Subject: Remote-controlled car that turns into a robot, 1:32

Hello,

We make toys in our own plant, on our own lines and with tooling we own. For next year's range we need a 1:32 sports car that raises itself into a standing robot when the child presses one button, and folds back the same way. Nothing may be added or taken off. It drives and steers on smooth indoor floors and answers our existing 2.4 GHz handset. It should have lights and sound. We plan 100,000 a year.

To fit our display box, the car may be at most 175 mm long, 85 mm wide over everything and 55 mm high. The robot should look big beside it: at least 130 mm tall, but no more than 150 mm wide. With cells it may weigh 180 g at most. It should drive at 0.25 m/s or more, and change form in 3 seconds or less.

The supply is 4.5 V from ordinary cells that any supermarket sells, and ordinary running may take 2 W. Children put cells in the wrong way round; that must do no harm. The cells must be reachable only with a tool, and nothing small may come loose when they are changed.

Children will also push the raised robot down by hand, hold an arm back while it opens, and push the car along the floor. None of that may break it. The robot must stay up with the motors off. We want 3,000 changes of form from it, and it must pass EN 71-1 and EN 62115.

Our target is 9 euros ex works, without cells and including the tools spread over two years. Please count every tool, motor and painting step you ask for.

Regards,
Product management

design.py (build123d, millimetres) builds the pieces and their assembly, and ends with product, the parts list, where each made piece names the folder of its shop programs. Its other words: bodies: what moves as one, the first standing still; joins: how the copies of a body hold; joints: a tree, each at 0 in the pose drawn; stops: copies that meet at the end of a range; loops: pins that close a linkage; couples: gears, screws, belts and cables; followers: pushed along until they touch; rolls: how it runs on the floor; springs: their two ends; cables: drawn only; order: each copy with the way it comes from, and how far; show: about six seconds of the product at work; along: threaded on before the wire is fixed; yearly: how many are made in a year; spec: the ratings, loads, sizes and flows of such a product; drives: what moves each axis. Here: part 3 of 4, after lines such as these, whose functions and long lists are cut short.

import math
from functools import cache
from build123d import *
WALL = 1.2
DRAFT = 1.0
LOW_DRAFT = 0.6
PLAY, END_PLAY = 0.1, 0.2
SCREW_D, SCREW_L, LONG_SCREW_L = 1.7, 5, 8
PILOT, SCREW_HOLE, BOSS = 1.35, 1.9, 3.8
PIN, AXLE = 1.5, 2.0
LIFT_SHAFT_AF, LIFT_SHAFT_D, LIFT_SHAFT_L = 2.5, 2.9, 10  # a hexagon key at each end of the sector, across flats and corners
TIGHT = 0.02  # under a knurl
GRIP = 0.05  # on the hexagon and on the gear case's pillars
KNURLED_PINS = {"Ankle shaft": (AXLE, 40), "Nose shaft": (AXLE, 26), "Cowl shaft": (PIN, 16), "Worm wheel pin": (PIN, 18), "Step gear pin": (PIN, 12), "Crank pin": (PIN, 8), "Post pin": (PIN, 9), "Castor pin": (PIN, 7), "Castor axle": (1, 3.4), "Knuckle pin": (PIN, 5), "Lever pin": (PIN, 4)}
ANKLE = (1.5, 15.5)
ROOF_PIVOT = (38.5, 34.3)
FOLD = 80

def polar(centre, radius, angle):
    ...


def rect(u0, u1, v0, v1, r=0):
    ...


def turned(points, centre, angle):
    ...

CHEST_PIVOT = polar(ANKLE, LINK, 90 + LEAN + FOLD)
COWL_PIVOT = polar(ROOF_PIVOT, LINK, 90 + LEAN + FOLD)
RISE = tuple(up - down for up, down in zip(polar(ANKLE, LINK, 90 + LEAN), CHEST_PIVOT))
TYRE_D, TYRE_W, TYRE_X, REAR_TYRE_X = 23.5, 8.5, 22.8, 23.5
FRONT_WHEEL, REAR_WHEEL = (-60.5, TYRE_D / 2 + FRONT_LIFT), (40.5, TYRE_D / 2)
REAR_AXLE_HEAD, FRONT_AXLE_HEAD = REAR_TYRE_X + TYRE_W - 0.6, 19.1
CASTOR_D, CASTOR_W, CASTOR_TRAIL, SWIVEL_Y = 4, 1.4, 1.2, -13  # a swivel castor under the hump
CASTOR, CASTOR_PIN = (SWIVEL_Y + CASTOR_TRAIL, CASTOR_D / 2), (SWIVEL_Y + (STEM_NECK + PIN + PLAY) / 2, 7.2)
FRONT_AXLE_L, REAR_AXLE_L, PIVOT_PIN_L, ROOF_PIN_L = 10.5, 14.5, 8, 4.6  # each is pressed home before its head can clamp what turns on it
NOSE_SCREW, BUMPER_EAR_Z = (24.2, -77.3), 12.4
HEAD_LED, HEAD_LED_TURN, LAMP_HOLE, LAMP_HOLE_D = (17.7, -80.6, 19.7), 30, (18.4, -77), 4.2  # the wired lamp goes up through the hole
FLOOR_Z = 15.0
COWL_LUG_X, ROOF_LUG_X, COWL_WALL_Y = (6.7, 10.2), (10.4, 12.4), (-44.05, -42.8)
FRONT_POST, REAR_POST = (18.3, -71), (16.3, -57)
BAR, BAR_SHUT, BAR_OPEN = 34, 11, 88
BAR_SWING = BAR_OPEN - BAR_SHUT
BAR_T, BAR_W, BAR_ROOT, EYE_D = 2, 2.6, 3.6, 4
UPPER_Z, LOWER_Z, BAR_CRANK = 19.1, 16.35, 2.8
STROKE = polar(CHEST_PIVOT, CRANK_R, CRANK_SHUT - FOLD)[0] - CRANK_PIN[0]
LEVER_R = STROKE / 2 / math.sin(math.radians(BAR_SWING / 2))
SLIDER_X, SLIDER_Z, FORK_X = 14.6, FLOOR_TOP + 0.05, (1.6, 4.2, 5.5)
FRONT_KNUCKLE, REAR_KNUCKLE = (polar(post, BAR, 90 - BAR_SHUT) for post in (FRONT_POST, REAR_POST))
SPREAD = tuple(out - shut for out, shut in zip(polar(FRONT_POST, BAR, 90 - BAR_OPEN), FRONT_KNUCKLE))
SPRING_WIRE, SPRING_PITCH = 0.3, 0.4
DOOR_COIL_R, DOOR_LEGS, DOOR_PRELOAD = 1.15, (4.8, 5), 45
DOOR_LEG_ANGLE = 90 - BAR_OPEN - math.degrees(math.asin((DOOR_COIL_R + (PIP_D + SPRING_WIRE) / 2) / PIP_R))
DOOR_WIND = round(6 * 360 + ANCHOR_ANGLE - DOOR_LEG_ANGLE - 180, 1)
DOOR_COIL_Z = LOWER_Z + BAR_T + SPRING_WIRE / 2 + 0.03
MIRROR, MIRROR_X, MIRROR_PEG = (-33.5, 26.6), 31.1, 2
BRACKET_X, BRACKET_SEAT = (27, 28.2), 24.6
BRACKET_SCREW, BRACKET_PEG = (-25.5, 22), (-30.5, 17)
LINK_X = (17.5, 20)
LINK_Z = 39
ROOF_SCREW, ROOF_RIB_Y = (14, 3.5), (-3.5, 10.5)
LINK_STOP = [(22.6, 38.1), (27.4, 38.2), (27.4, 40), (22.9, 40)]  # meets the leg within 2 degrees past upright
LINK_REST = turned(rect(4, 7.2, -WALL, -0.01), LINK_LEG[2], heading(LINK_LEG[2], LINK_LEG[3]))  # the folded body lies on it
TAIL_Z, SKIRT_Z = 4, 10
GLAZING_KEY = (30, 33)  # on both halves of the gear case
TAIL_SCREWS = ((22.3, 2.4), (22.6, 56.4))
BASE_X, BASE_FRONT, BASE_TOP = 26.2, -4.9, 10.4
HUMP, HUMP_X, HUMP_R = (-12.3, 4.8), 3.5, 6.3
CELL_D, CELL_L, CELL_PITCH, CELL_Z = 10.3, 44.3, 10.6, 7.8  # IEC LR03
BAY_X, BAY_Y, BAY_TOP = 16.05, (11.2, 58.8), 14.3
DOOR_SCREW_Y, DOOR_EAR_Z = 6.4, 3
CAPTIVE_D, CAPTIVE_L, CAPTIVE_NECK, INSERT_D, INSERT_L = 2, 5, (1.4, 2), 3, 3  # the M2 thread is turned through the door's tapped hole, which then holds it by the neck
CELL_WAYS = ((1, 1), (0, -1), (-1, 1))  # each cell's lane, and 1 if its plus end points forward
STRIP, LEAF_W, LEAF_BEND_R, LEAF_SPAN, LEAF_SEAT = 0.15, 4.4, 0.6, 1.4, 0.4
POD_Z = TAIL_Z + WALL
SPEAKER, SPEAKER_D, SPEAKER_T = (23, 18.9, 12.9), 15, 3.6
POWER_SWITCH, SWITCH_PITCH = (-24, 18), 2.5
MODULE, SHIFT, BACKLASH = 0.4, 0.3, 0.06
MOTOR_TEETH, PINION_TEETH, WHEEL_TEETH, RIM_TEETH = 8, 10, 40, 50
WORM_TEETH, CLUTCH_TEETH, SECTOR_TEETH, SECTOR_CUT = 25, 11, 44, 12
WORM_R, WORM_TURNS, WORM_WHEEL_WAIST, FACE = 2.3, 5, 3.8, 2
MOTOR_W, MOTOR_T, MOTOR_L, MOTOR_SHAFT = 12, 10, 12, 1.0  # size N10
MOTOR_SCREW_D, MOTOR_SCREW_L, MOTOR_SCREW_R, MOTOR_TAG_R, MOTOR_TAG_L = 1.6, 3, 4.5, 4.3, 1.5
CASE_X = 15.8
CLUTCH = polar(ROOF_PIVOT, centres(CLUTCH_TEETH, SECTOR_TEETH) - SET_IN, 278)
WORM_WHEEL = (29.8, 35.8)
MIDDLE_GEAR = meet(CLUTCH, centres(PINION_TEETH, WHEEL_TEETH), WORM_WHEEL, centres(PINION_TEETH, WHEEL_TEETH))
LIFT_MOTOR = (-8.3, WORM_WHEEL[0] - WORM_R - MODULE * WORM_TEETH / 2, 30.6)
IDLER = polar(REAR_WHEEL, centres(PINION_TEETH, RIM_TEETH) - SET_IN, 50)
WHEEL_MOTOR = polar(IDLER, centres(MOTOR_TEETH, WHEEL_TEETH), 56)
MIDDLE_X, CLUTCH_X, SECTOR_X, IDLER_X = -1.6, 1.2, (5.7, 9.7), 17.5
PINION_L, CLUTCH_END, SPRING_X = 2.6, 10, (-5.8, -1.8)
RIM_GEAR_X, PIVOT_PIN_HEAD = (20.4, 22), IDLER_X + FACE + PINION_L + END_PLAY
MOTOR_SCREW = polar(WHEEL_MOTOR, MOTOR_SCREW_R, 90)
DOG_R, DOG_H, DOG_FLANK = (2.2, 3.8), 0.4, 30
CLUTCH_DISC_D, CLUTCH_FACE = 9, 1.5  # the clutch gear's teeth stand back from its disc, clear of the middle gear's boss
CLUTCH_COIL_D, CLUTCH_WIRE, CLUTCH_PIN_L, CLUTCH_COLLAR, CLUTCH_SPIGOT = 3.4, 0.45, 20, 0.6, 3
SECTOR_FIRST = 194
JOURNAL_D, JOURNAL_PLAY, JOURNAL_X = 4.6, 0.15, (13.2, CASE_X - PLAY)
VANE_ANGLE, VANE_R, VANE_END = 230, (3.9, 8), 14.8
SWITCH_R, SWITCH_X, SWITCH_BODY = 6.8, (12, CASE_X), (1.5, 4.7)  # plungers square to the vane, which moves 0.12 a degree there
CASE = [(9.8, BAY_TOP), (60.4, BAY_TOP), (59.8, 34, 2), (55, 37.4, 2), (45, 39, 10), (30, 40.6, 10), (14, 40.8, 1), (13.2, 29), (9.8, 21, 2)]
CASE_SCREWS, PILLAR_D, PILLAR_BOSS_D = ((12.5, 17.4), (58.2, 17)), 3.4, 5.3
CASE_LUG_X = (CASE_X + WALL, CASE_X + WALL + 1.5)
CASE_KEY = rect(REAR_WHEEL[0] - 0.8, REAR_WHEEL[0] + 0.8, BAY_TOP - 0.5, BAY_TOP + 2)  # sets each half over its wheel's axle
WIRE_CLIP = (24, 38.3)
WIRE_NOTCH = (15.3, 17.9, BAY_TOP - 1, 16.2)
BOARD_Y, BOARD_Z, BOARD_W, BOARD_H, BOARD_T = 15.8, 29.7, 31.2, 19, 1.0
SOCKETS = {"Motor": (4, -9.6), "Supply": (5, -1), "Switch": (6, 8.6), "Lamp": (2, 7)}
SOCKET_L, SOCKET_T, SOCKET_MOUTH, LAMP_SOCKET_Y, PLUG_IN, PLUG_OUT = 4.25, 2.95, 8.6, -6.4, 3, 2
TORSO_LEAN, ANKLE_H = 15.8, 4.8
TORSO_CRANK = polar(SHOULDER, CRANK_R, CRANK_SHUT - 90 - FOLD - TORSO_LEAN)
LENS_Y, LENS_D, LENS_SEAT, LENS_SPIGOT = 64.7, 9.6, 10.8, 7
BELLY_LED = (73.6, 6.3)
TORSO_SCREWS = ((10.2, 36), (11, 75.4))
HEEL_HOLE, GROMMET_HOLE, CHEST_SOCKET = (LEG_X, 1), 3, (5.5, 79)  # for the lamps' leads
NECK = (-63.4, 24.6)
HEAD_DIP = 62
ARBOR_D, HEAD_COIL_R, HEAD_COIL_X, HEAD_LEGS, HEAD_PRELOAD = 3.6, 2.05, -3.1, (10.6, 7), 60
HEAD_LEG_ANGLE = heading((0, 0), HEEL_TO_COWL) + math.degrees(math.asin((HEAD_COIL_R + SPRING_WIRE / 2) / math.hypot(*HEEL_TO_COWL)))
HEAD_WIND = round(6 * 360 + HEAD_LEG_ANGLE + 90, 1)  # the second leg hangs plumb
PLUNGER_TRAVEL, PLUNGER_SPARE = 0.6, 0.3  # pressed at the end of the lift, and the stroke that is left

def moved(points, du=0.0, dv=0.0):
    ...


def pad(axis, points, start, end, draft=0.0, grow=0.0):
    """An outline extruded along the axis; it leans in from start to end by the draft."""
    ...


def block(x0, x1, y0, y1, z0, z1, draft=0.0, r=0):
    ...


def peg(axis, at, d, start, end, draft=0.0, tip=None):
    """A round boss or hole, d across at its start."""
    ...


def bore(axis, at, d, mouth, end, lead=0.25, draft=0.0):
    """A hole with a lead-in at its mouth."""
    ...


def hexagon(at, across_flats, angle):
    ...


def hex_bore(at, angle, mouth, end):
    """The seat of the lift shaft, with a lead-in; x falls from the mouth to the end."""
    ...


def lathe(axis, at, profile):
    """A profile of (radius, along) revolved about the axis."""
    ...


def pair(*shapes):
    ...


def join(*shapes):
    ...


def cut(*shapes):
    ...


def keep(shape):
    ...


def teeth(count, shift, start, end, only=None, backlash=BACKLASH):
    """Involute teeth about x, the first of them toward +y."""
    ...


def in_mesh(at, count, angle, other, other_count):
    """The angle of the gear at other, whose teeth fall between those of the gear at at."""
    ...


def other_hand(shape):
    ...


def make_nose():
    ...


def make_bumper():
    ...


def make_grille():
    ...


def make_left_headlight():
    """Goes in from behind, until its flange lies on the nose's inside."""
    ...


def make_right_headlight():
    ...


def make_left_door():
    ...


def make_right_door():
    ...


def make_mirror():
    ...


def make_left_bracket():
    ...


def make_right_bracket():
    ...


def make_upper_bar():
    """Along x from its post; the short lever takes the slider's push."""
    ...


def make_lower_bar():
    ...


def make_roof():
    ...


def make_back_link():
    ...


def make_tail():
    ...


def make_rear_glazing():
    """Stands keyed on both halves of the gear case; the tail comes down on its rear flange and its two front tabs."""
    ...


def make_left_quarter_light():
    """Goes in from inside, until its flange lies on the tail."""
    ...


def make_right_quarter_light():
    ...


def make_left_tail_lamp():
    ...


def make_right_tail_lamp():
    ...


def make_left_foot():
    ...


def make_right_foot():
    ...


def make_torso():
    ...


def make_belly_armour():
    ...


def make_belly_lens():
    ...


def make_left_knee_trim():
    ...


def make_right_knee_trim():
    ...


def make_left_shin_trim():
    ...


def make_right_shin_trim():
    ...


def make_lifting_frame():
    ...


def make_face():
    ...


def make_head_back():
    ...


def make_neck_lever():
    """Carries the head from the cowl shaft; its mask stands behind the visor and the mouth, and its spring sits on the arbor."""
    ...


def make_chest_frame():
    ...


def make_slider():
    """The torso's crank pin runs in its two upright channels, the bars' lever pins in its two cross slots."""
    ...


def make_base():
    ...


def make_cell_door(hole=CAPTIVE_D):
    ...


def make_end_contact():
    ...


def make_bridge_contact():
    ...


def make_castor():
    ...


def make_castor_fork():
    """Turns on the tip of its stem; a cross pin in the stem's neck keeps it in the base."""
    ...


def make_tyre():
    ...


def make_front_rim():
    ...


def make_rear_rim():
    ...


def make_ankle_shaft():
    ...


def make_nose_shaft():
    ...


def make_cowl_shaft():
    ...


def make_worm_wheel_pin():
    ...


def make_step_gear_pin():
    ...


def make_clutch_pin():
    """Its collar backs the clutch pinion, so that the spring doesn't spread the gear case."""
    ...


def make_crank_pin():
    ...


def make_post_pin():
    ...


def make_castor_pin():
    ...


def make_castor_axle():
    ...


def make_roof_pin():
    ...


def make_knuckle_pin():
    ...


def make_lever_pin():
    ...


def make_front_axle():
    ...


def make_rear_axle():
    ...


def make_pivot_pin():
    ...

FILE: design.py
# ---- Gears, about x
def make_motor_pinion():
    with BuildPart() as pinion:
        join(teeth(MOTOR_TEETH, SHIFT, 0, PINION_L))
        cut(peg("x", (0, 0), MOTOR_SHAFT - TIGHT, 0, PINION_L))
    return pinion.part


@cache
def make_step_gear():
    with BuildPart() as gear:
        join(teeth(WHEEL_TEETH, -SHIFT, 0, FACE), teeth(PINION_TEETH, SHIFT, FACE, FACE + PINION_L))
        cut(peg("x", (0, 0), PIN + PLAY, 0, FACE + PINION_L))
    return gear.part


def make_worm():
    """One start, right-handed, about z between two collars."""
    lead, root, tip = math.pi * MODULE, WORM_R - 0.5, WORM_R + 0.38
    flanks = [(root, -lead / 2), (root, -0.48), (tip, -0.16), (tip, 0.16), (root, 0.48), (root, lead / 2)]
    section = [Edge.make_spline([Vector(*polar((0, 0), r0 + (r1 - r0) * k / 6, 360 * (z0 + (z1 - z0) * k / 6) / lead)) for k in range(7)]) for (r0, z0), (r1, z1) in zip(flanks, flanks[1:])]
    with BuildPart() as worm:
        turn = Solid.extrude_linear_with_rotation(Face(Wire(section)), (0, 0, 0), (0, 0, lead), 360)
        join(*(Pos(0, 0, k * lead) * turn for k in range(WORM_TURNS)))
        join(peg("z", (0, 0), 2 * tip + 0.1, 0, -1), peg("z", (0, 0), 2 * tip + 0.1, WORM_TURNS * lead, WORM_TURNS * lead + 1))
        cut(peg("z", (0, 0), MOTOR_SHAFT - TIGHT, -1, WORM_TURNS * lead + 1))
    return worm.part


def make_worm_wheel():
    end = MIDDLE_X + FACE + 0.2 - LIFT_MOTOR[0]
    with BuildPart() as gear:
        join(teeth(WORM_TEETH, 0, -1.1, 1.1, backlash=0.08), teeth(PINION_TEETH, SHIFT, 1.1, end))
        cut(*(peg("x", (0, 0), PIN + PLAY, WORM_WHEEL_WAIST, mouth, -LOW_DRAFT) for mouth in (-1.1, end)))
    return gear.part


def dogs(grow=0.0):
    """Six ridges on the clutch gear, which slides back against its spring as they ride out of the pinion's grooves."""
    crest, foot = 0.2, 0.2 + (DOG_H + 0.2 + grow) / math.tan(math.radians(DOG_FLANK))
    ridge = pad("y", [(FACE - 0.2, -foot), (FACE + DOG_H + grow, -crest), (FACE + DOG_H + grow, crest), (FACE - 0.2, foot)], DOG_R[0] - 3 * grow, DOG_R[1] + 10 * grow)
    return [Rot(angle, 0, 0) * ridge for angle in range(0, 360, 60)]


@cache
def make_clutch_gear():
    with BuildPart() as gear:
        join(teeth(WHEEL_TEETH, -SHIFT, 0, CLUTCH_FACE), peg("x", (0, 0), CLUTCH_DISC_D, 0, FACE), peg("x", (0, 0), 3.2, 0, SPRING_X[1] - CLUTCH_X), *dogs())
        cut(peg("x", (0, 0), PIN + PLAY, -4, FACE))
    return gear.part


def make_clutch_pinion():
    with BuildPart() as pinion:
        join(peg("x", (0, 0), CLUTCH_DISC_D, FACE, FACE + 1.7), teeth(CLUTCH_TEETH, SHIFT, FACE + 1.7, CLUTCH_END - CLUTCH_X))
        cut(*dogs(0.02), peg("x", (0, 0), PIN + PLAY, 0, 10))
    return pinion.part


def make_clutch_spring():
    with BuildPart() as spring:
        join(peg("z", (0, 0), CLUTCH_COIL_D, 0, SPRING_X[1] - SPRING_X[0]))
        cut(peg("z", (0, 0), CLUTCH_COIL_D - 2 * CLUTCH_WIRE, 0, SPRING_X[1] - SPRING_X[0]))
    return spring.part


def sector_pocket(grow=0.0):
    """Cores out the web behind the vane."""
    return pad("x", [polar((0, 0), r, angle) for r, angle in ((4, 14), (7, 8), (7, 24), (7, 40), (4, 38))], SECTOR_X[0], SECTOR_X[1] - 1.6 + grow, DRAFT, grow)


def make_sector():
    """Its sleeve runs in both halves of the gear case and takes a key at each end; its vane presses the end switches."""
    (flat, side), (journal, end), floor = SECTOR_X, JOURNAL_X, LINK_X[1] - LIFT_SHAFT_L
    vane = turned(rect(*VANE_R, -WALL / 2, WALL / 2), (0, 0), VANE_ANGLE - SECTOR_FIRST)
    with BuildPart() as sector:
        join(teeth(SECTOR_TEETH, -SHIFT, *SECTOR_X, only=SECTOR_CUT))
        join(lathe("x", (0, 0), [(0, -end), (JOURNAL_D / 2 - 0.2, -end), (JOURNAL_D / 2, 0.2 - end), (JOURNAL_D / 2, -journal), (2.5, flat), (2.8, flat), (2.7, journal - 0.2), (JOURNAL_D / 2, journal - 0.2), (JOURNAL_D / 2, end - 0.2), (JOURNAL_D / 2 - 0.2, end), (0, end)]))
        cut(pad("x", [polar((0, 0), r, angle) for r, angle in ((4, 56), (7, 50), (7, 66), (7, 81), (4, 76))], side, flat + 1.6, DRAFT), sector_pocket())
        join(pad("x", vane, side, VANE_END, LOW_DRAFT, grow=0.04))
        cut(*(Rot(0, turn, 0) * hex_bore((0, 0), 0, end, floor) for turn in (0, 180)), *(peg("x", (0, 0), 1.8, 0, mouth, -LOW_DRAFT) for mouth in (floor, -floor)))
    return sector.part


def shaft_profile():
    r, half = LIFT_SHAFT_D / 2, LIFT_SHAFT_L / 2
    return [(0, half), (r - 0.3, half), (r, half - 0.3), (r, 0.3 - half), (r - 0.3, -half), (0, -half)]


def make_lift_shaft():
    with BuildPart() as shaft:
        join(lathe("z", (0, 0), shaft_profile()))
        keep(pad("z", hexagon((0, 0), LIFT_SHAFT_AF, 0), -LIFT_SHAFT_L, LIFT_SHAFT_L))
    return shaft.part


def motor_section(axis, start, end, grow=0.0, at=(0, 0), draft=0.0):
    return peg(axis, at, MOTOR_W + 2 * grow, start, end, draft) & pad(axis, moved(rect(-MOTOR_T / 2, MOTOR_T / 2, -9, 9), *at), start, end, draft, grow)


def case_side(gear_faces, hole):
    """What both halves of the gear case share, drawn for the left one; gear_faces: each pin's place, the end of its boss and the floor of its hole."""
    join(pad("x", CASE, CASE_X, CASE_X + WALL), pad("x", rect(*GLAZING_KEY, 39, 41.2), CASE_X, CASE_X + WALL))
    join(*(pad("x", stop, CASE_X + WALL, CASE_X + WALL + 2.4, LOW_DRAFT) for stop in (LINK_STOP, LINK_REST)), peg("x", ROOF_PIVOT, JOURNAL_D + 2.4, CASE_X, JOURNAL_X[0]))
    join(motor_section("x", CASE_X, CASE_X - 3, WALL + 0.05, WHEEL_MOTOR) & block(0, 20, 0, 59.6, 0, 40), peg("x", IDLER, 5.2, CASE_X, CASE_X - 2.6), peg("x", IDLER, 3.8, CASE_X, CASE_X + WALL + 0.4))
    join(*(peg("x", at, 3.5, x, CASE_X, -LOW_DRAFT) for at, x, floor in gear_faces))
    front, back, low, high = BOARD_Y - BOARD_T - PLAY, BOARD_Y + PLAY, BOARD_Z - BOARD_H / 2 - PLAY, BOARD_Z + BOARD_H / 2 + PLAY
    rail = [(front, low - WALL), (back + WALL, low - WALL), (back + WALL, high + WALL), (front, high + WALL), (front, high), (back, high), (back, low), (front, low)]
    join(*(pad("x", guide, CASE_X, CASE_X - 1.2) for guide in (rail, rect(front - WALL, front, low + 2, high - 5))))
    cut(pad("x", rect(*WIRE_NOTCH), CASE_X - 1, CASE_X + 2), pad("x", CASE_KEY, CASE_X - 1, CASE_X + 2, grow=0.02), peg("x", MOTOR_SCREW, MOTOR_SCREW_D + 0.2, CASE_X, 20))
    cut(motor_section("x", CASE_X, 0, 0.03, WHEEL_MOTOR), peg("x", WHEEL_MOTOR, 4.1, CASE_X, 20), bore("x", IDLER, PIN - TIGHT, CASE_X + WALL + 0.4, PIVOT_PIN_HEAD - PIVOT_PIN_L))
    cut(*(bore("x", at, hole, x, floor) for at, x, floor in gear_faces), bore("x", ROOF_PIVOT, JOURNAL_D + JOURNAL_PLAY, JOURNAL_X[0], CASE_X), peg("x", ROOF_PIVOT, LIFT_SHAFT_D + 0.5, CASE_X, 20))

# Each gear's place, and the x of its pin's right end, of the two bosses, and of its pin's left end
GEAR_SHAFTS = (
    (WORM_WHEEL, -13, LIFT_MOTOR[0] - 1.1 - END_PLAY, MIDDLE_X + FACE + 0.2 + END_PLAY, -13 + KNURLED_PINS["Worm wheel pin"][1]),
    (MIDDLE_GEAR, -5.4, MIDDLE_X - END_PLAY, MIDDLE_X + FACE + PINION_L + END_PLAY, -5.4 + KNURLED_PINS["Step gear pin"][1]),
    (CLUTCH, CLUTCH_END - CLUTCH_PIN_L, SPRING_X[0], CLUTCH_END + CLUTCH_COLLAR + END_PLAY, CLUTCH_END + CLUTCH_SPIGOT),
)
# Each end switch: the vane's angle at that end of the lift, and the side of the vane on which the switch stands
SWITCH_ENDS = {"raised": (VANE_ANGLE, -1), "lowered": (VANE_ANGLE + FOLD, 1)}
SWITCH_FRAMES = {name: (polar(ROOF_PIVOT, SWITCH_R, angle), angle + 90 * side) for name, (angle, side) in SWITCH_ENDS.items()}
SWITCH, PLUNGER_X = rect(*SWITCH_BODY, -2.4, 2.4), 13.8


@cache
def make_left_gear_case():
    y, z = WIRE_CLIP
    with BuildPart() as case:
        case_side([(at, boss, end + END_PLAY) for at, _, _, boss, end in GEAR_SHAFTS], PIN + PLAY)
        for frame in SWITCH_FRAMES.values():
            join(pad("x", turned(rect(SWITCH_BODY[0] + 0.3, SWITCH_BODY[1] + 1, -3.4, 3.4), *frame), CASE_X, JOURNAL_X[0]) - motor_section("x", CASE_X, 0, 0.03, WHEEL_MOTOR) - peg("x", ROOF_PIVOT, JOURNAL_D + 1.2, CASE_X, 0))
            cut(pad("x", turned(SWITCH, *frame), CASE_X, 10, grow=0.03))
        join(peg("x", (LIFT_MOTOR[1] - 1.6, LIFT_MOTOR[2] - 9), 2.8, LIFT_MOTOR[0] + MOTOR_W / 2, CASE_X, -LOW_DRAFT))  # holds the lift motor in its cradle
        join(*(pad("x", rect(y - 1, y + 1, low, low + 1), CASE_X, CASE_X - 2.8) for low in (z - 1.75, z + 0.75)))  # grip the switches' leads
        join(*(peg("x", at, PILLAR_BOSS_D, CASE_X, CASE_X - 1.5) & pad("x", CASE, 10, CASE_X) for at in CASE_SCREWS))
        cut(*(bore("x", at, PILLAR_D - GRIP, CASE_X - 1.5, CASE_X, 0.15) for at in CASE_SCREWS), *(peg("x", at, SCREW_HOLE, CASE_X, 20) for at in CASE_SCREWS))
    return case.part


@cache
def make_right_gear_case():
    x, y, z = LIFT_MOTOR
    with BuildPart() as case:
        case_side([(at, -boss, -end) for at, end, boss, _, _ in GEAR_SHAFTS], PIN - TIGHT)
        mirror(about=Plane.YZ, mode=Mode.REPLACE)
        front, back, low = y - MOTOR_T / 2, y + MOTOR_T / 2, z - MOTOR_L
        for wall in (
            [(front - 1.45, low + 1), (front, low + 1), (front, z), (front + 2, z), (front + 2, z + 1.4), (front - 1.45, z + 1.4)],
            [(y + 1.8, low), (y + 1.8, low - 1.25), (back + 1.45, low - 1.25), (back + 1.45, z - 2.9), (back, z - 2.9), (back, low)],
        ):
            join(pad("x", wall, -CASE_X, x + 2, LOW_DRAFT))
        join(pad("x", rect(y - 0.7, y + 0.7, low + 1, z - 1), -CASE_X, x - MOTOR_W / 2 - 0.03))
        for at in CASE_SCREWS:  # the pillars are pressed into the left half, and close the gearbox before it meets the base
            join(peg("x", at, PILLAR_D, CASE_X - 1.5, -CASE_X, -LOW_DRAFT), peg("x", at, PILLAR_D, CASE_X - 1.5, CASE_X))
            join(peg("x", at, PILLAR_BOSS_D, -CASE_X, 2.5 - CASE_X) & pad("x", CASE, -10, -CASE_X))  # spreads the root's load into the wall
            cut(*(bore("x", at, PILOT + 0.05, mouth, floor, draft=LOW_DRAFT) for mouth, floor in ((CASE_X, CASE_LUG_X[1] - LONG_SCREW_L - 0.8), (-CASE_X - WALL, SCREW_L + 0.8 - CASE_LUG_X[1]))))
    return case.part


def make_board():
    with BuildPart() as board:
        Box(BOARD_W, BOARD_H, BOARD_T, align=(Align.CENTER, Align.CENTER, Align.MIN))
    return board.part


def torsion_spring(radius, wind, legs):
    """Right-handed about z, with a straight leg at each end."""
    coil = Edge.make_helix(SPRING_PITCH, SPRING_PITCH * wind / 360, radius)
    ways = Vector(0, 1), Vector(*polar((0, 0), 1, wind + 90))
    path = Edge.make_line(coil @ 0 - ways[0] * legs[0], coil @ 0), coil, Edge.make_line(coil @ 1, coil @ 1 + ways[1] * legs[1])
    with BuildPart() as spring:
        for edge, way in zip(path, (ways[0], *ways)):
            with BuildSketch(Plane(edge @ 0, z_dir=way)):
                Circle(SPRING_WIRE / 2)
            sweep(path=edge, is_frenet=True)
    return spring.part


def make_head_spring():
    """The first leg lies under the neck lever, 3 in from its edge; the second lies against the frame's cross wall."""
    return torsion_spring(HEAD_COIL_R, HEAD_WIND, HEAD_LEGS)


def make_left_door_spring():
    """The first leg lies against the lower bar's pip, the second against a peg of the chest frame."""
    return torsion_spring(DOOR_COIL_R, DOOR_WIND, DOOR_LEGS)


def make_right_door_spring():
    return other_hand(make_left_door_spring())


# ---- Bought parts
def make_motor():
    with BuildPart() as motor:
        join(motor_section("z", -MOTOR_L, 0), peg("z", (0, 0), 4, 0, 0.7), peg("z", (0, 0), 3, -MOTOR_L, -MOTOR_L - 0.7))
        join(*(block(-0.6, 0.6, y - 0.1, y + 0.1, -MOTOR_L, -MOTOR_L - MOTOR_TAG_L) for y in (-MOTOR_TAG_R, MOTOR_TAG_R)), block(-4, -2.2, -1.6, 1.6, -MOTOR_L, -MOTOR_L - 1.4))  # solder tags and capacitor
        cut(peg("z", (0, 0), MOTOR_SHAFT + 0.06, -MOTOR_L + 1, 1), *(peg("z", (0, y), MOTOR_SCREW_D, 0, -2.6) for y in (-MOTOR_SCREW_R, MOTOR_SCREW_R)))
    return motor.part


def make_rotor(length):
    with BuildPart() as rotor:
        join(peg("z", (0, 0), MOTOR_SHAFT, -MOTOR_L + 1.05, length))
    return rotor.part


def make_cell():
    r = CELL_D / 2
    with BuildPart() as cell:
        join(lathe("z", (0, 0), [(0, 0), (r - 0.4, 0), (r, 0.5), (r, CELL_L - 1.7), (r - 0.4, CELL_L - 1.2), (1.85, CELL_L - 1.2), (1.85, CELL_L), (0, CELL_L)]))
    return cell.part


def make_led():
    with BuildPart() as led:
        join(peg("z", (0, 0), 3.8, 0, 1), peg("z", (0, 0), 3, 1, 3.7), Solid.make_sphere(1.5, Plane((0, 0, 3.7)), angle1=0), *pair(block(1, 1.5, -0.25, 0.25, -4, 0)))
    return led.part


def make_screw(length):
    r = SCREW_D / 2
    with BuildPart() as screw:
        join(lathe("z", (0, 0), [(0, 1.4), (1.1, 1.4), (1.6, 0.8), (1.6, 0), (r, 0), (r, 1.36 - length), (0.15, -length), (0, -length)]))
        cut(block(-0.9, 0.9, -0.2, 0.2, 0.6, 1.5), block(-0.2, 0.2, -0.9, 0.9, 0.6, 1.5))
    return screw.part


def machine_screw(d, head_d, head_h, shank):
    """A pan head with a cross recess, on a shank of (radius, z) points."""
    r, slot = head_d / 2, d / 8
    with BuildPart() as screw:
        join(lathe("z", (0, 0), [(0, head_h), (0.7 * r, head_h), (r, 0.6 * head_h), (r, 0), *shank, (0, shank[-1][1])]))
        cut(block(-d / 2, d / 2, -slot, slot, 0.5, 2), block(-slot, slot, -d / 2, d / 2, 0.5, 2))
    return screw.part


def make_motor_screw():
    return machine_screw(MOTOR_SCREW_D, 3.2, 1.3, [(MOTOR_SCREW_D / 2, 0), (MOTOR_SCREW_D / 2, -MOTOR_SCREW_L)])


def make_captive_screw():
    neck, length = CAPTIVE_NECK
    return machine_screw(CAPTIVE_D, 3.8, 1.4, [(neck / 2, 0), (neck / 2, -length), (CAPTIVE_D / 2, -length), (CAPTIVE_D / 2, -CAPTIVE_L)])


def make_insert():
    with BuildPart() as insert:
        join(peg("z", (0, 0), INSERT_D, 0, -INSERT_L))
        cut(peg("z", (0, 0), CAPTIVE_D, 0, -INSERT_L))
    return insert.part


def tongue(pins, grow=0.0):
    """The part of a plug that goes into its socket; a rib on one side keys it."""
    half = (pins + 1) / 2 + grow
    return block(-half, half, 0.7 - grow, 2.5 + grow, -PLUG_IN, 0).fuse(block(-0.4 - grow, 0.4 + grow, 0.35 - grow, 1, -PLUG_IN, 0))


def make_socket(pins):
    """Lies on y = 0, with its mouth at z = 0."""
    with BuildPart() as socket:
        join(block(-pins / 2 - 1, pins / 2 + 1, 0, SOCKET_T, -SOCKET_L, 0))
        cut(tongue(pins, -0.01))
    return socket.part


def make_plug(pins):
    with BuildPart() as plug:
        join(tongue(pins), block(-pins / 2 - 0.9, pins / 2 + 0.9, 0.15, SOCKET_T - 0.1, 0, PLUG_OUT))
    return plug.part


def make_grommet():
    seat = GROMMET_HOLE / 2 + 0.03
    with BuildPart() as grommet:
        join(lathe("z", (0, 0), [(0.75, -0.6), (2, -0.6), (2, 0), (seat, 0), (seat, WALL), (1.85, WALL), (1.3, WALL + 0.7), (0.75, WALL + 0.7)]))
    return grommet.part


def make_speaker():
    with BuildPart() as speaker:
        join(peg("z", (0, 0), SPEAKER_D, 0, SPEAKER_T))
        cut(peg("z", (0, 0), SPEAKER_D - 2.4, 0, 0.6, tip=6))
    return speaker.part


def make_power_switch():
    with BuildPart() as switch:
        join(block(-2, 2, -4.3, 4.3, 0, 4), *(block(-0.2, 0.2, y - 0.3, y + 0.3, 4, 6.5) for y in (-SWITCH_PITCH, 0, SWITCH_PITCH)))
        cut(block(-1.03, 1.03, -2.03, 2.03, 0, 1.5))
    return switch.part


def make_power_knob():
    with BuildPart() as knob:
        join(block(-1, 1, -2, 0, -3, 1.45))
    return knob.part


def make_end_switch():
    with BuildPart() as switch:
        join(pad("x", SWITCH, *SWITCH_X))
        cut(peg("y", (PLUNGER_X, 0), 1.26, 0, SWITCH_BODY[1] - 0.7))
    return switch.part


def make_end_plunger():
    with BuildPart() as plunger:
        centre = WALL / 2 + 0.6
        join(peg("y", (PLUNGER_X, 0), 1.2, centre, SWITCH_BODY[1] - 1.1), Solid.make_sphere(0.6, Plane((PLUNGER_X, centre, 0), z_dir=(0, -1, 0)), angle1=0))
    return plunger.part


# ---- Places in the standing robot
SIDES = {"left": 1, "right": -1}
CHEST = Pos(0, *RISE)
ROOF = Pos(0, *ROOF_PIVOT) * Rot(-FOLD, 0, 0) * Pos(0, -ROOF_PIVOT[0], -ROOF_PIVOT[1])
TORSO = Pos(0, *ANKLE) * Rot(90 + TORSO_LEAN, 0, 0) * Pos(0, 0, -ANKLE_H)
HEAD = CHEST * Pos(0, *NECK)
ARM = {s: CHEST * Pos(s * SPREAD[0], SPREAD[1], 0) for s in (1, -1)}
BOARD = Pos(0, BOARD_Y, BOARD_Z) * Rot(90, 0, 0)
UPSIDE_DOWN = Rot(180, 0, 0)
LEVER_OUT = polar(FRONT_POST, LEVER_R, 180 - BAR_SWING / 2)
CELL_Y = sum(BAY_Y) / 2
FRONT_WALL, REAR_WALL = Pos(0, BAY_Y[0] + LEAF_SEAT, BAY_TOP + 0.25), Pos(0, BAY_Y[1] - LEAF_SEAT, BAY_TOP + 0.25) * Rot(0, 0, 180)

CLUTCH_TURN = in_mesh(ROOF_PIVOT, SECTOR_TEETH, SECTOR_FIRST, CLUTCH, CLUTCH_TEETH)
MIDDLE_TURN = in_mesh(CLUTCH, WHEEL_TEETH, CLUTCH_TURN, MIDDLE_GEAR, PINION_TEETH)
WORM_WHEEL_TURN = in_mesh(MIDDLE_GEAR, WHEEL_TEETH, MIDDLE_TURN, WORM_WHEEL, PINION_TEETH)
WORM_Z = WORM_WHEEL[1] - WORM_TURNS * math.pi * MODULE / 2
WORM_TURN = 90 - WORM_TEETH * (180 - WORM_WHEEL_TURN) - 180 * WORM_TURNS - 180
IDLER_TURN = in_mesh(REAR_WHEEL, RIM_TEETH, 0, IDLER, PINION_TEETH)
PINION_TURN = in_mesh(IDLER, WHEEL_TEETH, IDLER_TURN, WHEEL_MOTOR, MOTOR_TEETH)


def across(x, at, turn=0, side=1):
    """The place of a piece drawn about x, on a cross shaft."""
    return Pos(side * x, *at) * Rot(turn, 0, 0) * Rot(0, 90 - 90 * side, 0)


def outward(x, at, side=1):
    """The place of a piece drawn about z, lying on a cross shaft."""
    return Plane((side * x, *at), x_dir=(0, 1, 0), z_dir=(side, 0, 0)).location


def upright(at, z, side=1):
    return Pos(side * at[0], at[1], z)


def lamp(side):
    return CHEST * Pos(side * HEAD_LED[0], *HEAD_LED[1:]) * Rot(0, 0, side * HEAD_LED_TURN) * Rot(90, 0, 0)


def point(place, x=0.0, y=0.0, z=0.0):
    return [round(v, 4) for v in (place * Pos(x, y, z)).position]


HEAD_SPRING = CHEST * Plane((HEAD_COIL_X, *COWL_PIVOT), x_dir=(0, *polar((0, 0), 1, HEAD_LEG_ANGLE + 90)), z_dir=(-1, 0, 0)).location
DOOR_SPRING = {s: CHEST * upright(REAR_POST, DOOR_COIL_Z, s) * Rot(0, 0, s * (DOOR_LEG_ANGLE + 90)) for s in (1, -1)}
SOCKET_PLACES = {name: Pos(x, BOARD_Y, BOARD_Z + SOCKET_MOUTH) for name, (_, x) in SOCKETS.items()}
SOCKET_PLACES["Lamp"] = Plane((SOCKETS["Lamp"][1], BOARD_Y - BOARD_T, BOARD_Z + LAMP_SOCKET_Y), x_dir=(0, 0, 1), z_dir=(1, 0, 0)).location
HEADLIGHT_SOCKET = TORSO * Pos(*CHEST_SOCKET, WALL) * Rot(0, 0, 180) * Rot(90, 0, 0)
BELLY_LAMP = TORSO * Pos(0, *BELLY_LED) * Rot(90, 0, 0)
LIFT_MOTOR_PLACE = Pos(*LIFT_MOTOR) * Rot(0, 0, 90)

if __name__ == "__main__":
    screw, long_screw, pivot_pin, tyre, led, motor, cell = make_screw(SCREW_L), make_screw(LONG_SCREW_L), make_pivot_pin(), make_tyre(), make_led(), make_motor(), make_cell()
    end_contact, bridge_contact, step_gear, wheel_rotor = make_end_contact(), make_bridge_contact(), make_step_gear(), make_rotor(4)
    left_right = (1, -1)
    assembly = Compound(children=[
        Location() * make_base(),  # Base-1
        Location() * make_tail(),  # Tail-1
        Location() * make_rear_glazing(),  # Rear glazing-1
        Location() * make_left_quarter_light(),  # Left quarter light-1
        Location() * make_right_quarter_light(),  # Right quarter light-1
        Location() * make_left_tail_lamp(),  # Left tail lamp-1
        Location() * make_right_tail_lamp(),  # Right tail lamp-1
        Location() * make_left_foot(),  # Left foot-1
        Location() * make_right_foot(),  # Right foot-1
        *[upright(at, z, s) * UPSIDE_DOWN * screw for at, z in zip(TAIL_SCREWS, (BASE_TOP - WALL, SKIRT_Z)) for s in left_right],  # Screw
        Location() * make_cell_door(),  # Cell door-1
        Pos(0, DOOR_SCREW_Y, DOOR_EAR_Z) * UPSIDE_DOWN * make_captive_screw(),  # Captive screw-1
        Pos(0, DOOR_SCREW_Y, DOOR_EAR_Z + WALL) * UPSIDE_DOWN * make_insert(),  # Insert-1
        *[Pos(k * CELL_PITCH, CELL_Y + way * CELL_L / 2, CELL_Z) * Rot(90 * way, 0, 0) * cell for k, way in CELL_WAYS],  # Cell
        Pos(CELL_PITCH, 0, 0) * FRONT_WALL * end_contact,  # End contact-1
        Pos(-CELL_PITCH, 0, 0) * REAR_WALL * end_contact,  # End contact-2
        Pos(-CELL_PITCH / 2, 0, 0) * FRONT_WALL * bridge_contact,  # Bridge contact-1
        Pos(CELL_PITCH / 2, 0, 0) * REAR_WALL * bridge_contact,  # Bridge contact-2
        Pos(*POWER_SWITCH, POD_Z) * make_power_switch(),  # Power switch-1
        Pos(*POWER_SWITCH, POD_Z) * make_power_knob(),  # Power knob-1
        outward(SPEAKER[0], SPEAKER[1:]) * make_speaker(),  # Speaker-1
        BOARD * make_board(),  # Board-1
        SOCKET_PLACES["Motor"] * make_socket(SOCKETS["Motor"][0]),  # Motor socket-1
        SOCKET_PLACES["Motor"] * make_plug(SOCKETS["Motor"][0]),  # Motor plug-1
        SOCKET_PLACES["Supply"] * make_socket(SOCKETS["Supply"][0]),  # Supply socket-1
        SOCKET_PLACES["Supply"] * make_plug(SOCKETS["Supply"][0]),  # Supply plug-1
        SOCKET_PLACES["Switch"] * make_socket(SOCKETS["Switch"][0]),  # Switch socket-1
        SOCKET_PLACES["Switch"] * make_plug(SOCKETS["Switch"][0]),  # Switch plug-1
        SOCKET_PLACES["Lamp"] * make_socket(SOCKETS["Lamp"][0]),  # Lamp socket-1
        SOCKET_PLACES["Lamp"] * make_plug(SOCKETS["Lamp"][0]),  # Lamp plug-1
        across(0, CASTOR) * make_castor(),  # Castor-1
        Pos(0, SWIVEL_Y, 0) * make_castor_fork(),  # Castor fork-1
        outward(-KNURLED_PINS["Castor axle"][1] / 2, CASTOR) * make_castor_axle(),  # Castor axle-1
        outward(-HUMP_X, CASTOR_PIN) * make_castor_pin(),  # Castor pin-1
        Location() * make_left_gear_case(),  # Left gear case-1
        Location() * make_right_gear_case(),  # Right gear case-1
        *[outward(CASE_LUG_X[1], at) * long_screw for at in CASE_SCREWS],  # Long screw
        LIFT_MOTOR_PLACE * motor,  # Lift motor-1
        LIFT_MOTOR_PLACE * make_rotor(8),  # Lift rotor-1
        Pos(*LIFT_MOTOR[:2], WORM_Z) * Rot(0, 0, WORM_TURN) * make_worm(),  # Worm-1
        across(LIFT_MOTOR[0], WORM_WHEEL, WORM_WHEEL_TURN) * make_worm_wheel(),  # Worm wheel-1
        across(MIDDLE_X, MIDDLE_GEAR, MIDDLE_TURN) * step_gear,  # Step gear-1
        across(CLUTCH_X, CLUTCH, CLUTCH_TURN) * make_clutch_gear(),  # Clutch gear-1
        across(CLUTCH_X, CLUTCH, CLUTCH_TURN) * make_clutch_pinion(),  # Clutch pinion-1
        outward(SPRING_X[0], CLUTCH) * make_clutch_spring(),  # Clutch spring-1
        outward(GEAR_SHAFTS[0][1], WORM_WHEEL) * make_worm_wheel_pin(),  # Worm wheel pin-1
        outward(GEAR_SHAFTS[1][1], MIDDLE_GEAR) * make_step_gear_pin(),  # Step gear pin-1
        outward(CLUTCH_END, CLUTCH) * make_clutch_pin(),  # Clutch pin-1
        across(0, ROOF_PIVOT, SECTOR_FIRST) * make_sector(),  # Sector-1
        *[outward(s * (LINK_X[1] - LIFT_SHAFT_L / 2), ROOF_PIVOT) * Rot(0, 0, SECTOR_FIRST) * make_lift_shaft() for s in left_right],  # Lift shaft
        *[across(0, *frame) * make_end_switch() for frame in SWITCH_FRAMES.values()],  # End switch
        *[across(0, *frame) * Pos(0, -out, 0) * make_end_plunger() for frame, out in zip(SWITCH_FRAMES.values(), (0, PLUNGER_TRAVEL))],  # End plunger
        *[outward(CASE_X, WHEEL_MOTOR, s) * motor for s in left_right],  # Wheel motor
        *[outward(CASE_X, WHEEL_MOTOR, s) * wheel_rotor for s in left_right],  # Wheel rotor
        *[outward(CASE_X + WALL, MOTOR_SCREW, s) * make_motor_screw() for s in left_right],  # Motor screw
        *[across(IDLER_X - 0.35, WHEEL_MOTOR, PINION_TURN, s) * make_motor_pinion() for s in left_right],  # Motor pinion
        *[across(IDLER_X, IDLER, IDLER_TURN, s) * step_gear for s in left_right],  # Step gear
        *[outward(PIVOT_PIN_HEAD, IDLER, s) * pivot_pin for s in left_right],  # Pivot pin
        *[across(REAR_TYRE_X, REAR_WHEEL, 0, s) * make_rear_rim() for s in left_right],  # Rear rim
        *[across(REAR_TYRE_X, REAR_WHEEL, 0, s) * tyre for s in left_right],  # Tyre
        *[outward(REAR_AXLE_HEAD, REAR_WHEEL, s) * make_rear_axle() for s in left_right],  # Rear axle
        ROOF * make_back_link(),  # Back link-1
        ROOF * make_roof(),  # Roof-1
        outward(-20, ANKLE) * make_ankle_shaft(),  # Ankle shaft-1
        TORSO * make_torso(),  # Torso-1
        TORSO * make_lifting_frame(),  # Lifting frame-1
        *[TORSO * upright(at, 0, s) * UPSIDE_DOWN * screw for at in TORSO_SCREWS for s in left_right],  # Screw
        TORSO * make_belly_armour(),  # Belly armour-1
        TORSO * Pos(0, LENS_Y, LENS_SEAT) * make_belly_lens(),  # Belly lens-1
        BELLY_LAMP * led,  # LED-1
        TORSO * make_left_knee_trim(),  # Left knee trim-1
        TORSO * make_right_knee_trim(),  # Right knee trim-1
        TORSO * make_left_shin_trim(),  # Left shin trim-1
        TORSO * make_right_shin_trim(),  # Right shin trim-1
        TORSO * outward(-KNURLED_PINS["Crank pin"][1] / 2, TORSO_CRANK) * make_crank_pin(),  # Crank pin-1
        TORSO * upright(HEEL_HOLE, 0) * make_grommet(),  # Cable grommet-1
        HEADLIGHT_SOCKET * make_socket(2),  # Headlight socket-1
        HEADLIGHT_SOCKET * make_plug(2),  # Lamp plug-2
        CHEST * outward(-13, CHEST_PIVOT) * make_nose_shaft(),  # Nose shaft-1
        CHEST * outward(-KNURLED_PINS["Cowl shaft"][1] / 2, COWL_PIVOT) * make_cowl_shaft(),  # Cowl shaft-1
        *[CHEST * outward(ROOF_LUG_X[1] + END_PLAY, COWL_PIVOT, s) * make_roof_pin() for s in left_right],  # Roof pin
        CHEST * make_chest_frame(),  # Chest frame-1
        CHEST * make_nose(),  # Nose-1
        CHEST * make_bumper(),  # Bumper-1
        CHEST * make_grille(),  # Grille-1
        CHEST * make_left_headlight(),  # Left headlight-1
        CHEST * make_right_headlight(),  # Right headlight-1
        *[lamp(s) * led for s in left_right],  # LED
        *[CHEST * upright(NOSE_SCREW, BUMPER_EAR_Z, s) * UPSIDE_DOWN * long_screw for s in left_right],  # Long screw
        CHEST * Pos(0, STROKE, 0) * make_slider(),  # Slider-1
        *[CHEST * upright(post, FLOOR_Z, s) * make_post_pin() for s in left_right for post in (FRONT_POST, REAR_POST)],  # Post pin
        *[CHEST * upright(FRONT_POST, UPPER_Z + BAR_T / 2, s) * Rot(0, 90 - 90 * s, 0) * Rot(0, 0, 90 - BAR_OPEN) * make_upper_bar() for s in left_right],  # Upper bar
        *[CHEST * upright(LEVER_OUT, UPPER_Z + BAR_T - 4, s) * make_lever_pin() for s in left_right],  # Lever pin
        *[CHEST * upright(REAR_POST, LOWER_Z, s) * Rot(0, 0, 90 - s * BAR_OPEN) * make_lower_bar() for s in left_right],  # Lower bar
        ARM[1] * make_left_door(),  # Left door-1
        ARM[-1] * make_right_door(),  # Right door-1
        ARM[1] * make_left_bracket(),  # Left bracket-1
        ARM[-1] * make_right_bracket(),  # Right bracket-1
        *[ARM[s] * outward(BRACKET_SEAT, BRACKET_SCREW, s) * UPSIDE_DOWN * screw for s in left_right],  # Screw
        *[ARM[s] * upright(at, z - 1.5, s) * make_knuckle_pin() for s in left_right for at, z in ((FRONT_KNUCKLE, UPPER_Z), (REAR_KNUCKLE, LOWER_Z - BAR_CRANK))],  # Knuckle pin
        *[ARM[s] * across(MIRROR_X, MIRROR, 0, s) * make_mirror() for s in left_right],  # Mirror
        *[ARM[s] * across(TYRE_X, FRONT_WHEEL, 0, s) * make_front_rim() for s in left_right],  # Front rim
        *[ARM[s] * across(TYRE_X, FRONT_WHEEL, 0, s) * tyre for s in left_right],  # Tyre
        *[ARM[s] * outward(FRONT_AXLE_HEAD, FRONT_WHEEL, s) * UPSIDE_DOWN * make_front_axle() for s in left_right],  # Front axle
        *[ROOF * upright(ROOF_SCREW, LINK_Z, s) * UPSIDE_DOWN * screw for s in left_right],  # Screw
        HEAD * make_neck_lever(),  # Neck lever-1
        HEAD * make_face(),  # Face-1
        HEAD * make_head_back(),  # Head back-1
        HEAD_SPRING * make_head_spring(),  # Head spring-1
        DOOR_SPRING[1] * make_left_door_spring(),  # Left door spring-1
        DOOR_SPRING[-1] * make_right_door_spring(),  # Right door spring-1
        *[outward(CASE_LUG_X[1], at, -1) * screw for at in CASE_SCREWS],  # Screw
    ])


# ---- The product
BLUE, BLACK, WHITE = "#2ea8ee plastic", "#1b1b1d plastic", "#eeeade plastic"
ABS, ACETAL = "ABS", "acetal (POM)"
MADE = {
    (ABS, BLUE): ["Tail", "Left foot", "Right foot", "Torso", "Nose", "Bumper", "Left door", "Right door", "Mirror", "Face", "Head back"],
    (ABS, BLACK): ["Base", "Cell door", "Rear glazing", "Left quarter light", "Right quarter light", "Left gear case", "Right gear case", "Back link", "Roof", "Lifting frame", "Belly armour", "Left knee trim", "Right knee trim", "Left shin trim", "Right shin trim", "Chest frame", "Grille", "Left bracket", "Right bracket", "Front rim", "Neck lever"],
    (ACETAL, BLACK): ["Upper bar", "Lower bar", "Slider", "Castor", "Castor fork", "Rear rim"],
    (ACETAL, WHITE): ["Worm wheel", "Clutch gear", "Sector", "Motor pinion"],
    ("PA6", BLACK): ["Worm", "Step gear", "Clutch pinion"],
    ("PC", "#4a48d8 plastic"): ["Belly lens", "Left headlight", "Right headlight"],
    ("PC", "#b3172b plastic"): ["Left tail lamp", "Right tail lamp"],
    ("rubber NR", "black rubber"): ["Tyre"],
    ("cold-heading steel C10C", "zinc steel"): ["Front axle", "Pivot pin", "Roof pin", "Lift shaft", "Clutch pin", *KNURLED_PINS],
    ("cold-heading steel C10C", "blackened steel"): ["Rear axle"],
    ("spring steel", "nickel"): ["End contact", "Bridge contact"],
    ("stainless steel 304", "stainless steel"): ["Clutch spring"],
    ("spring steel", "blackened steel"): ["Head spring", "Left door spring", "Right door spring"],
    ("FR4", "green"): ["Board"],
}
pieces = {name: {"folder": name.lower().replace(" ", "_"), "material": material, "finish": finish} for (material, finish), names in MADE.items() for name in names}
for name in ("End contact", "Bridge contact", "Head spring", "Left door spring", "Right door spring"):
    pieces[name]["flexible"] = True
pieces["Cell door"]["threads"] = [{"male": False, "d": CAPTIVE_D, "pitch": 0.4, "from": [0, DOOR_SCREW_Y, DOOR_EAR_Z], "to": [0, DOOR_SCREW_Y, DOOR_EAR_Z + WALL]}]
LIFT_UNIT, WHEEL_UNIT = (f"brushed DC motor N10 size 10 x 12 x 12, 4.5 V 0.5 W, {rpm} rpm, knurled shaft, with suppression capacitor" for rpm in (12000, 8000))
MOTOR_THREADS = [{"male": False, "d": MOTOR_SCREW_D, "pitch": 0.35, "from": [0, y, 0], "to": [0, y, -2.6]} for y in (-MOTOR_SCREW_R, MOTOR_SCREW_R)]
DETECTOR = "detector switch 5 V 10 mA, sprung plunger, closes at 0.5 of its 0.9 stroke"
pieces |= {
    "Screw": {"bought": f"TAPPING {SCREW_D}x{SCREW_L}"},
    "Long screw": {"bought": f"TAPPING {SCREW_D}x{LONG_SCREW_L}"},
    "Motor screw": {"bought": f"ISO7045 M{MOTOR_SCREW_D}x{MOTOR_SCREW_L}"},
    "Captive screw": {"bought": f"captive pan head screw M{CAPTIVE_D}x{CAPTIVE_L}, necked", "finish": "zinc steel", "material": "steel", "grams": 0.2, "threads": [{"male": True, "d": CAPTIVE_D, "pitch": 0.4, "from": [0, 0, -CAPTIVE_NECK[1]], "to": [0, 0, -CAPTIVE_L]}]},
    "Insert": {"bought": f"INSERT M{CAPTIVE_D}x{INSERT_L}"},
    **{f"{name} {part}": {"bought": f"JST SH {part}, {pins} pins, 1 A", "finish": BLACK, "material": "PA6", "grams": round(0.02 * (pins + 2), 2)} for name, (pins, _) in SOCKETS.items() for part in ("socket", "plug")},
    "Headlight socket": {"bought": "JST SH socket with leads, 2 pins, 1 A", "finish": BLACK, "material": "PA6", "grams": 0.08},
    "Cell": {"bought": "CELL AAA", "grams": 11.5},
    "Cable grommet": {"bought": "rubber cable grommet for a 3 mm hole, bore 1.5", "finish": "black rubber", "material": "rubber NR", "grams": 0.02},
    "LED": {"bought": "LED 3", "finish": "#6f8cff plastic"},
    "Lift motor": {"bought": LIFT_UNIT, "finish": "zinc steel", "material": "steel", "grams": 4.2},
    "Lift rotor": {"bought": LIFT_UNIT, "finish": "steel", "material": "steel", "grams": 0.13},
    "Wheel motor": {"bought": WHEEL_UNIT, "finish": "zinc steel", "material": "steel", "grams": 4.2, "threads": MOTOR_THREADS},
    "Wheel rotor": {"bought": WHEEL_UNIT, "finish": "steel", "material": "steel", "grams": 0.11},
    "Speaker": {"bought": "speaker 15 mm, 32 ohm 0.25 W", "finish": "zinc steel", "material": "steel", "grams": 1.5},
    "Power switch": {"bought": "slide switch SS12, 6 V 1 A", "finish": "zinc steel", "material": "steel", "grams": 0.4},
    "Power knob": {"bought": "slide switch SS12, 6 V 1 A", "finish": BLACK, "material": "PA6", "grams": 0.05},
    "End switch": {"bought": DETECTOR, "finish": BLACK, "material": "PA6", "grams": 0.1},
    "End plunger": {"bought": DETECTOR, "finish": WHITE, "material": "PA6", "grams": 0.01},
}


def copies(name, *numbers):
    return [f"{name}-{n}" for n in numbers]


def ones(*names):
    return [f"{name}-1" for name in names]


def hinge(name, on, moves, at, axis=(1, 0, 0), **more):
    return {"name": name, "type": "hinge", "on": on, "moves": moves, "at": list(at), "axis": list(axis), **more}


def put(names, way, travel=30, **more):
    return {"put": [names] if isinstance(names, str) else names, "from": list(way), "travel": travel, **more}


def group(name, first, *steps):
    return {"group": name, "steps": [{"put": [first] if isinstance(first, str) else first}, *steps]}


UP, DOWN, LEFT, RIGHT, AHEAD, BEHIND = (0, 0, 1), (0, 0, -1), (1, 0, 0), (-1, 0, 0), (0, -1, 0), (0, 1, 0)
BELLY_SIDE, BACK_SIDE = ((0, *polar((0, 0), 1, TORSO_LEAN + turn)) for turn in (180, 0))
ROOF_OUTSIDE, ROOF_INSIDE = ((0, *polar((0, 0), 1, turn - FOLD)) for turn in (90, 270))

bodies = {
    "base": ones("Base"),
    "roof": ones("Back link", "Roof", "Sector") + copies("Lift shaft", 1, 2) + copies("Screw", 11, 12),
    "torso": ones("Torso", "Lifting frame", "Belly armour", "Belly lens", "LED", "Left knee trim", "Right knee trim", "Left shin trim", "Right shin trim", "Crank pin", "Cable grommet", "Headlight socket") + ["Lamp plug-2"] + copies("Screw", 5, 6, 7, 8),
    "chest": ones("Chest frame", "Nose", "Bumper", "Grille", "Left headlight", "Right headlight", "Nose shaft", "Cowl shaft", "Head spring", "Left door spring", "Right door spring") + copies("Roof pin", 1, 2) + copies("LED", 2, 3) + copies("Long screw", 3, 4) + copies("Post pin", 1, 2, 3, 4),
    "head": ones("Neck lever", "Face", "Head back"),
    "slider": ones("Slider"),
    "castor fork": ones("Castor fork", "Castor axle"),
    "castor": ones("Castor"),
    "lift rotor": ones("Lift rotor", "Worm"),
    "worm wheel": ones("Worm wheel"),
    "middle gear": ones("Step gear"),
    "clutch": ones("Clutch gear", "Clutch pinion"),  # the two slip on each other under overload
    "power knob": ones("Power knob"),
    "raised plunger": ["End plunger-1"],
    "lowered plunger": ["End plunger-2"],
}
joints = [
    hinge("lift", "base", "roof", (0, *ROOF_PIVOT), range=[0, FOLD]),
    hinge("ankle", "base", "torso", (0, *ANKLE), range=[0, FOLD]),
    hinge("chest", "torso", "chest", point(CHEST, 0, *CHEST_PIVOT), range=[-FOLD, 0]),
    hinge("head", "chest", "head", point(CHEST, 0, *COWL_PIVOT), range=[0, HEAD_DIP]),
    {"name": "slider", "type": "slide", "on": "chest", "moves": "slider", "at": point(CHEST, 0, LEVER_OUT[1], SLIDER_Z + WALL / 2), "axis": BEHIND, "range": [-STROKE, 0]},
    hinge("swivel", "base", "castor fork", (0, SWIVEL_Y, CASTOR_PIN[1]), UP),
    hinge("castor", "castor fork", "castor", (0, *CASTOR)),
    hinge("lift rotor", "base", "lift rotor", LIFT_MOTOR, UP),
    hinge("worm wheel", "base", "worm wheel", (LIFT_MOTOR[0], *WORM_WHEEL)),
    hinge("middle gear", "base", "middle gear", (0, *MIDDLE_GEAR)),
    hinge("clutch", "base", "clutch", (CLUTCH_X, *CLUTCH)),
    {"name": "power", "type": "slide", "on": "base", "moves": "power knob", "at": [*POWER_SWITCH, POD_Z], "axis": BEHIND, "range": [0, 2], "holds_by": ones("Power knob", "Power switch")},
    *({"name": f"{name} switch", "type": "slide", "on": "base", "moves": f"{name} plunger", "at": [PLUNGER_X, *polar(at, SWITCH_BODY[0] + 1, angle)], "axis": [0, *polar((0, 0), 1, angle)], "range": [-pressed, PLUNGER_TRAVEL + PLUNGER_SPARE - pressed]} for (name, (at, angle)), pressed in zip(SWITCH_FRAMES.items(), (PLUNGER_TRAVEL, 0))),
]
loops = [
    {"between": ["roof", "chest"], "at": point(CHEST, 0, *COWL_PIVOT), "axis": LEFT},
    {"between": ["slider", "torso"], "type": "slot", "at": point(TORSO, 0, *TORSO_CRANK), "axis": LEFT, "along": UP},
]
couples = [
    {"follows": "clutch", "drive": "lift", "ratio": -SECTOR_TEETH / CLUTCH_TEETH, "between": ones("Clutch pinion", "Sector")},
    {"follows": "middle gear", "drive": "clutch", "ratio": -WHEEL_TEETH / PINION_TEETH, "between": ones("Step gear", "Clutch gear")},
    {"follows": "worm wheel", "drive": "middle gear", "ratio": -WHEEL_TEETH / PINION_TEETH, "between": ones("Worm wheel", "Step gear")},
    {"follows": "lift rotor", "drive": "worm wheel", "ratio": WORM_TEETH, "between": ones("Worm", "Worm wheel")},
]
# Lift: 25 x 4 x 4 x 4 = 1600 to 1, so 40 degrees a second under a load of 37 N mm.
# Clutch: 7 N on flanks of 30 degrees slip at 105 N mm with a friction of 0.24, and at 75 to 175 from 0.14 to 0.34; the sector's teeth bear 320.
# An end switch closes 0.8 degrees before its end of the lift; the motor's run-out takes that up.
# Wheels: 5 x 5 = 25 to 1, so 0.33 m a second under load. Folded, their grip turns the car with 13 N mm, against 3 of the castor (8 while it swivels).
drives = [{"joint": "lift", "by": ones("Lift motor", "Lift rotor"), "rated": 0.065, "peak": 0.1, "speed": 40}]
# Glue is solvent cement between mouldings, and hot melt on lamps, switches and speaker.
joins = [
    *([name, "Tail-1", "glue"] for name in ones("Left quarter light", "Right quarter light", "Left tail lamp", "Right tail lamp")),
    ["Left gear case-1", "Right gear case-1", "press"],
    ["Castor axle-1", "Castor fork-1", "press"],
    *([f"{name} socket-1", "Board-1", "solder"] for name in SOCKETS),
    *([f"{name} plug-1", f"{name} socket-1", "press"] for name in SOCKETS),
    ["Lamp plug-2", "Headlight socket-1", "press"],
    *([name, "Base-1", "press"] for name in ones("Castor pin", "Ankle shaft", "Insert") + copies("Rear axle", 1, 2)),
    *([name, "Base-1", "glue"] for name in ones("Left foot", "Right foot", "Speaker", "Power switch")),
    *([name, "Base-1", "clamp"] for name in copies("End contact", 1, 2) + copies("Bridge contact", 1, 2)),
    *([name, "Right gear case-1", "press"] for name in ones("Worm wheel pin", "Step gear pin", "Clutch pin")),
    *([name, "Left gear case-1", "glue"] for name in copies("End switch", 1, 2)),
    ["Mirror-1", "Left door-1", "glue"],
    ["Mirror-2", "Right door-1", "glue"],
    ["Worm-1", "Lift rotor-1", "press"],
    *([name, key, "press"] for name in ones("Sector", "Back link") for key in copies("Lift shaft", 1, 2)),
    *([name, "Torso-1", "glue"] for name in ones("Belly armour", "LED", "Headlight socket", "Left knee trim", "Right knee trim", "Left shin trim", "Right shin trim")),
    ["Belly lens-1", "Belly armour-1", "glue"],
    *([name, "Lifting frame-1", "press"] for name in ones("Crank pin", "Cable grommet")),
    *([name, "Chest frame-1", "press"] for name in ones("Nose shaft", "Cowl shaft") + copies("Roof pin", 1, 2) + copies("Post pin", 1, 2, 3, 4)),
    *([name, "Chest frame-1", "glue"] for name in copies("LED", 2, 3)),
    *([name, "Nose-1", "glue"] for name in ones("Grille", "Left headlight", "Right headlight")),
    *([name, "Face-1", "glue"] for name in ones("Head back", "Neck lever")),
    ["Head back-1", "Neck lever-1", "glue"],
]
arm_steps, wheel_steps = [], []
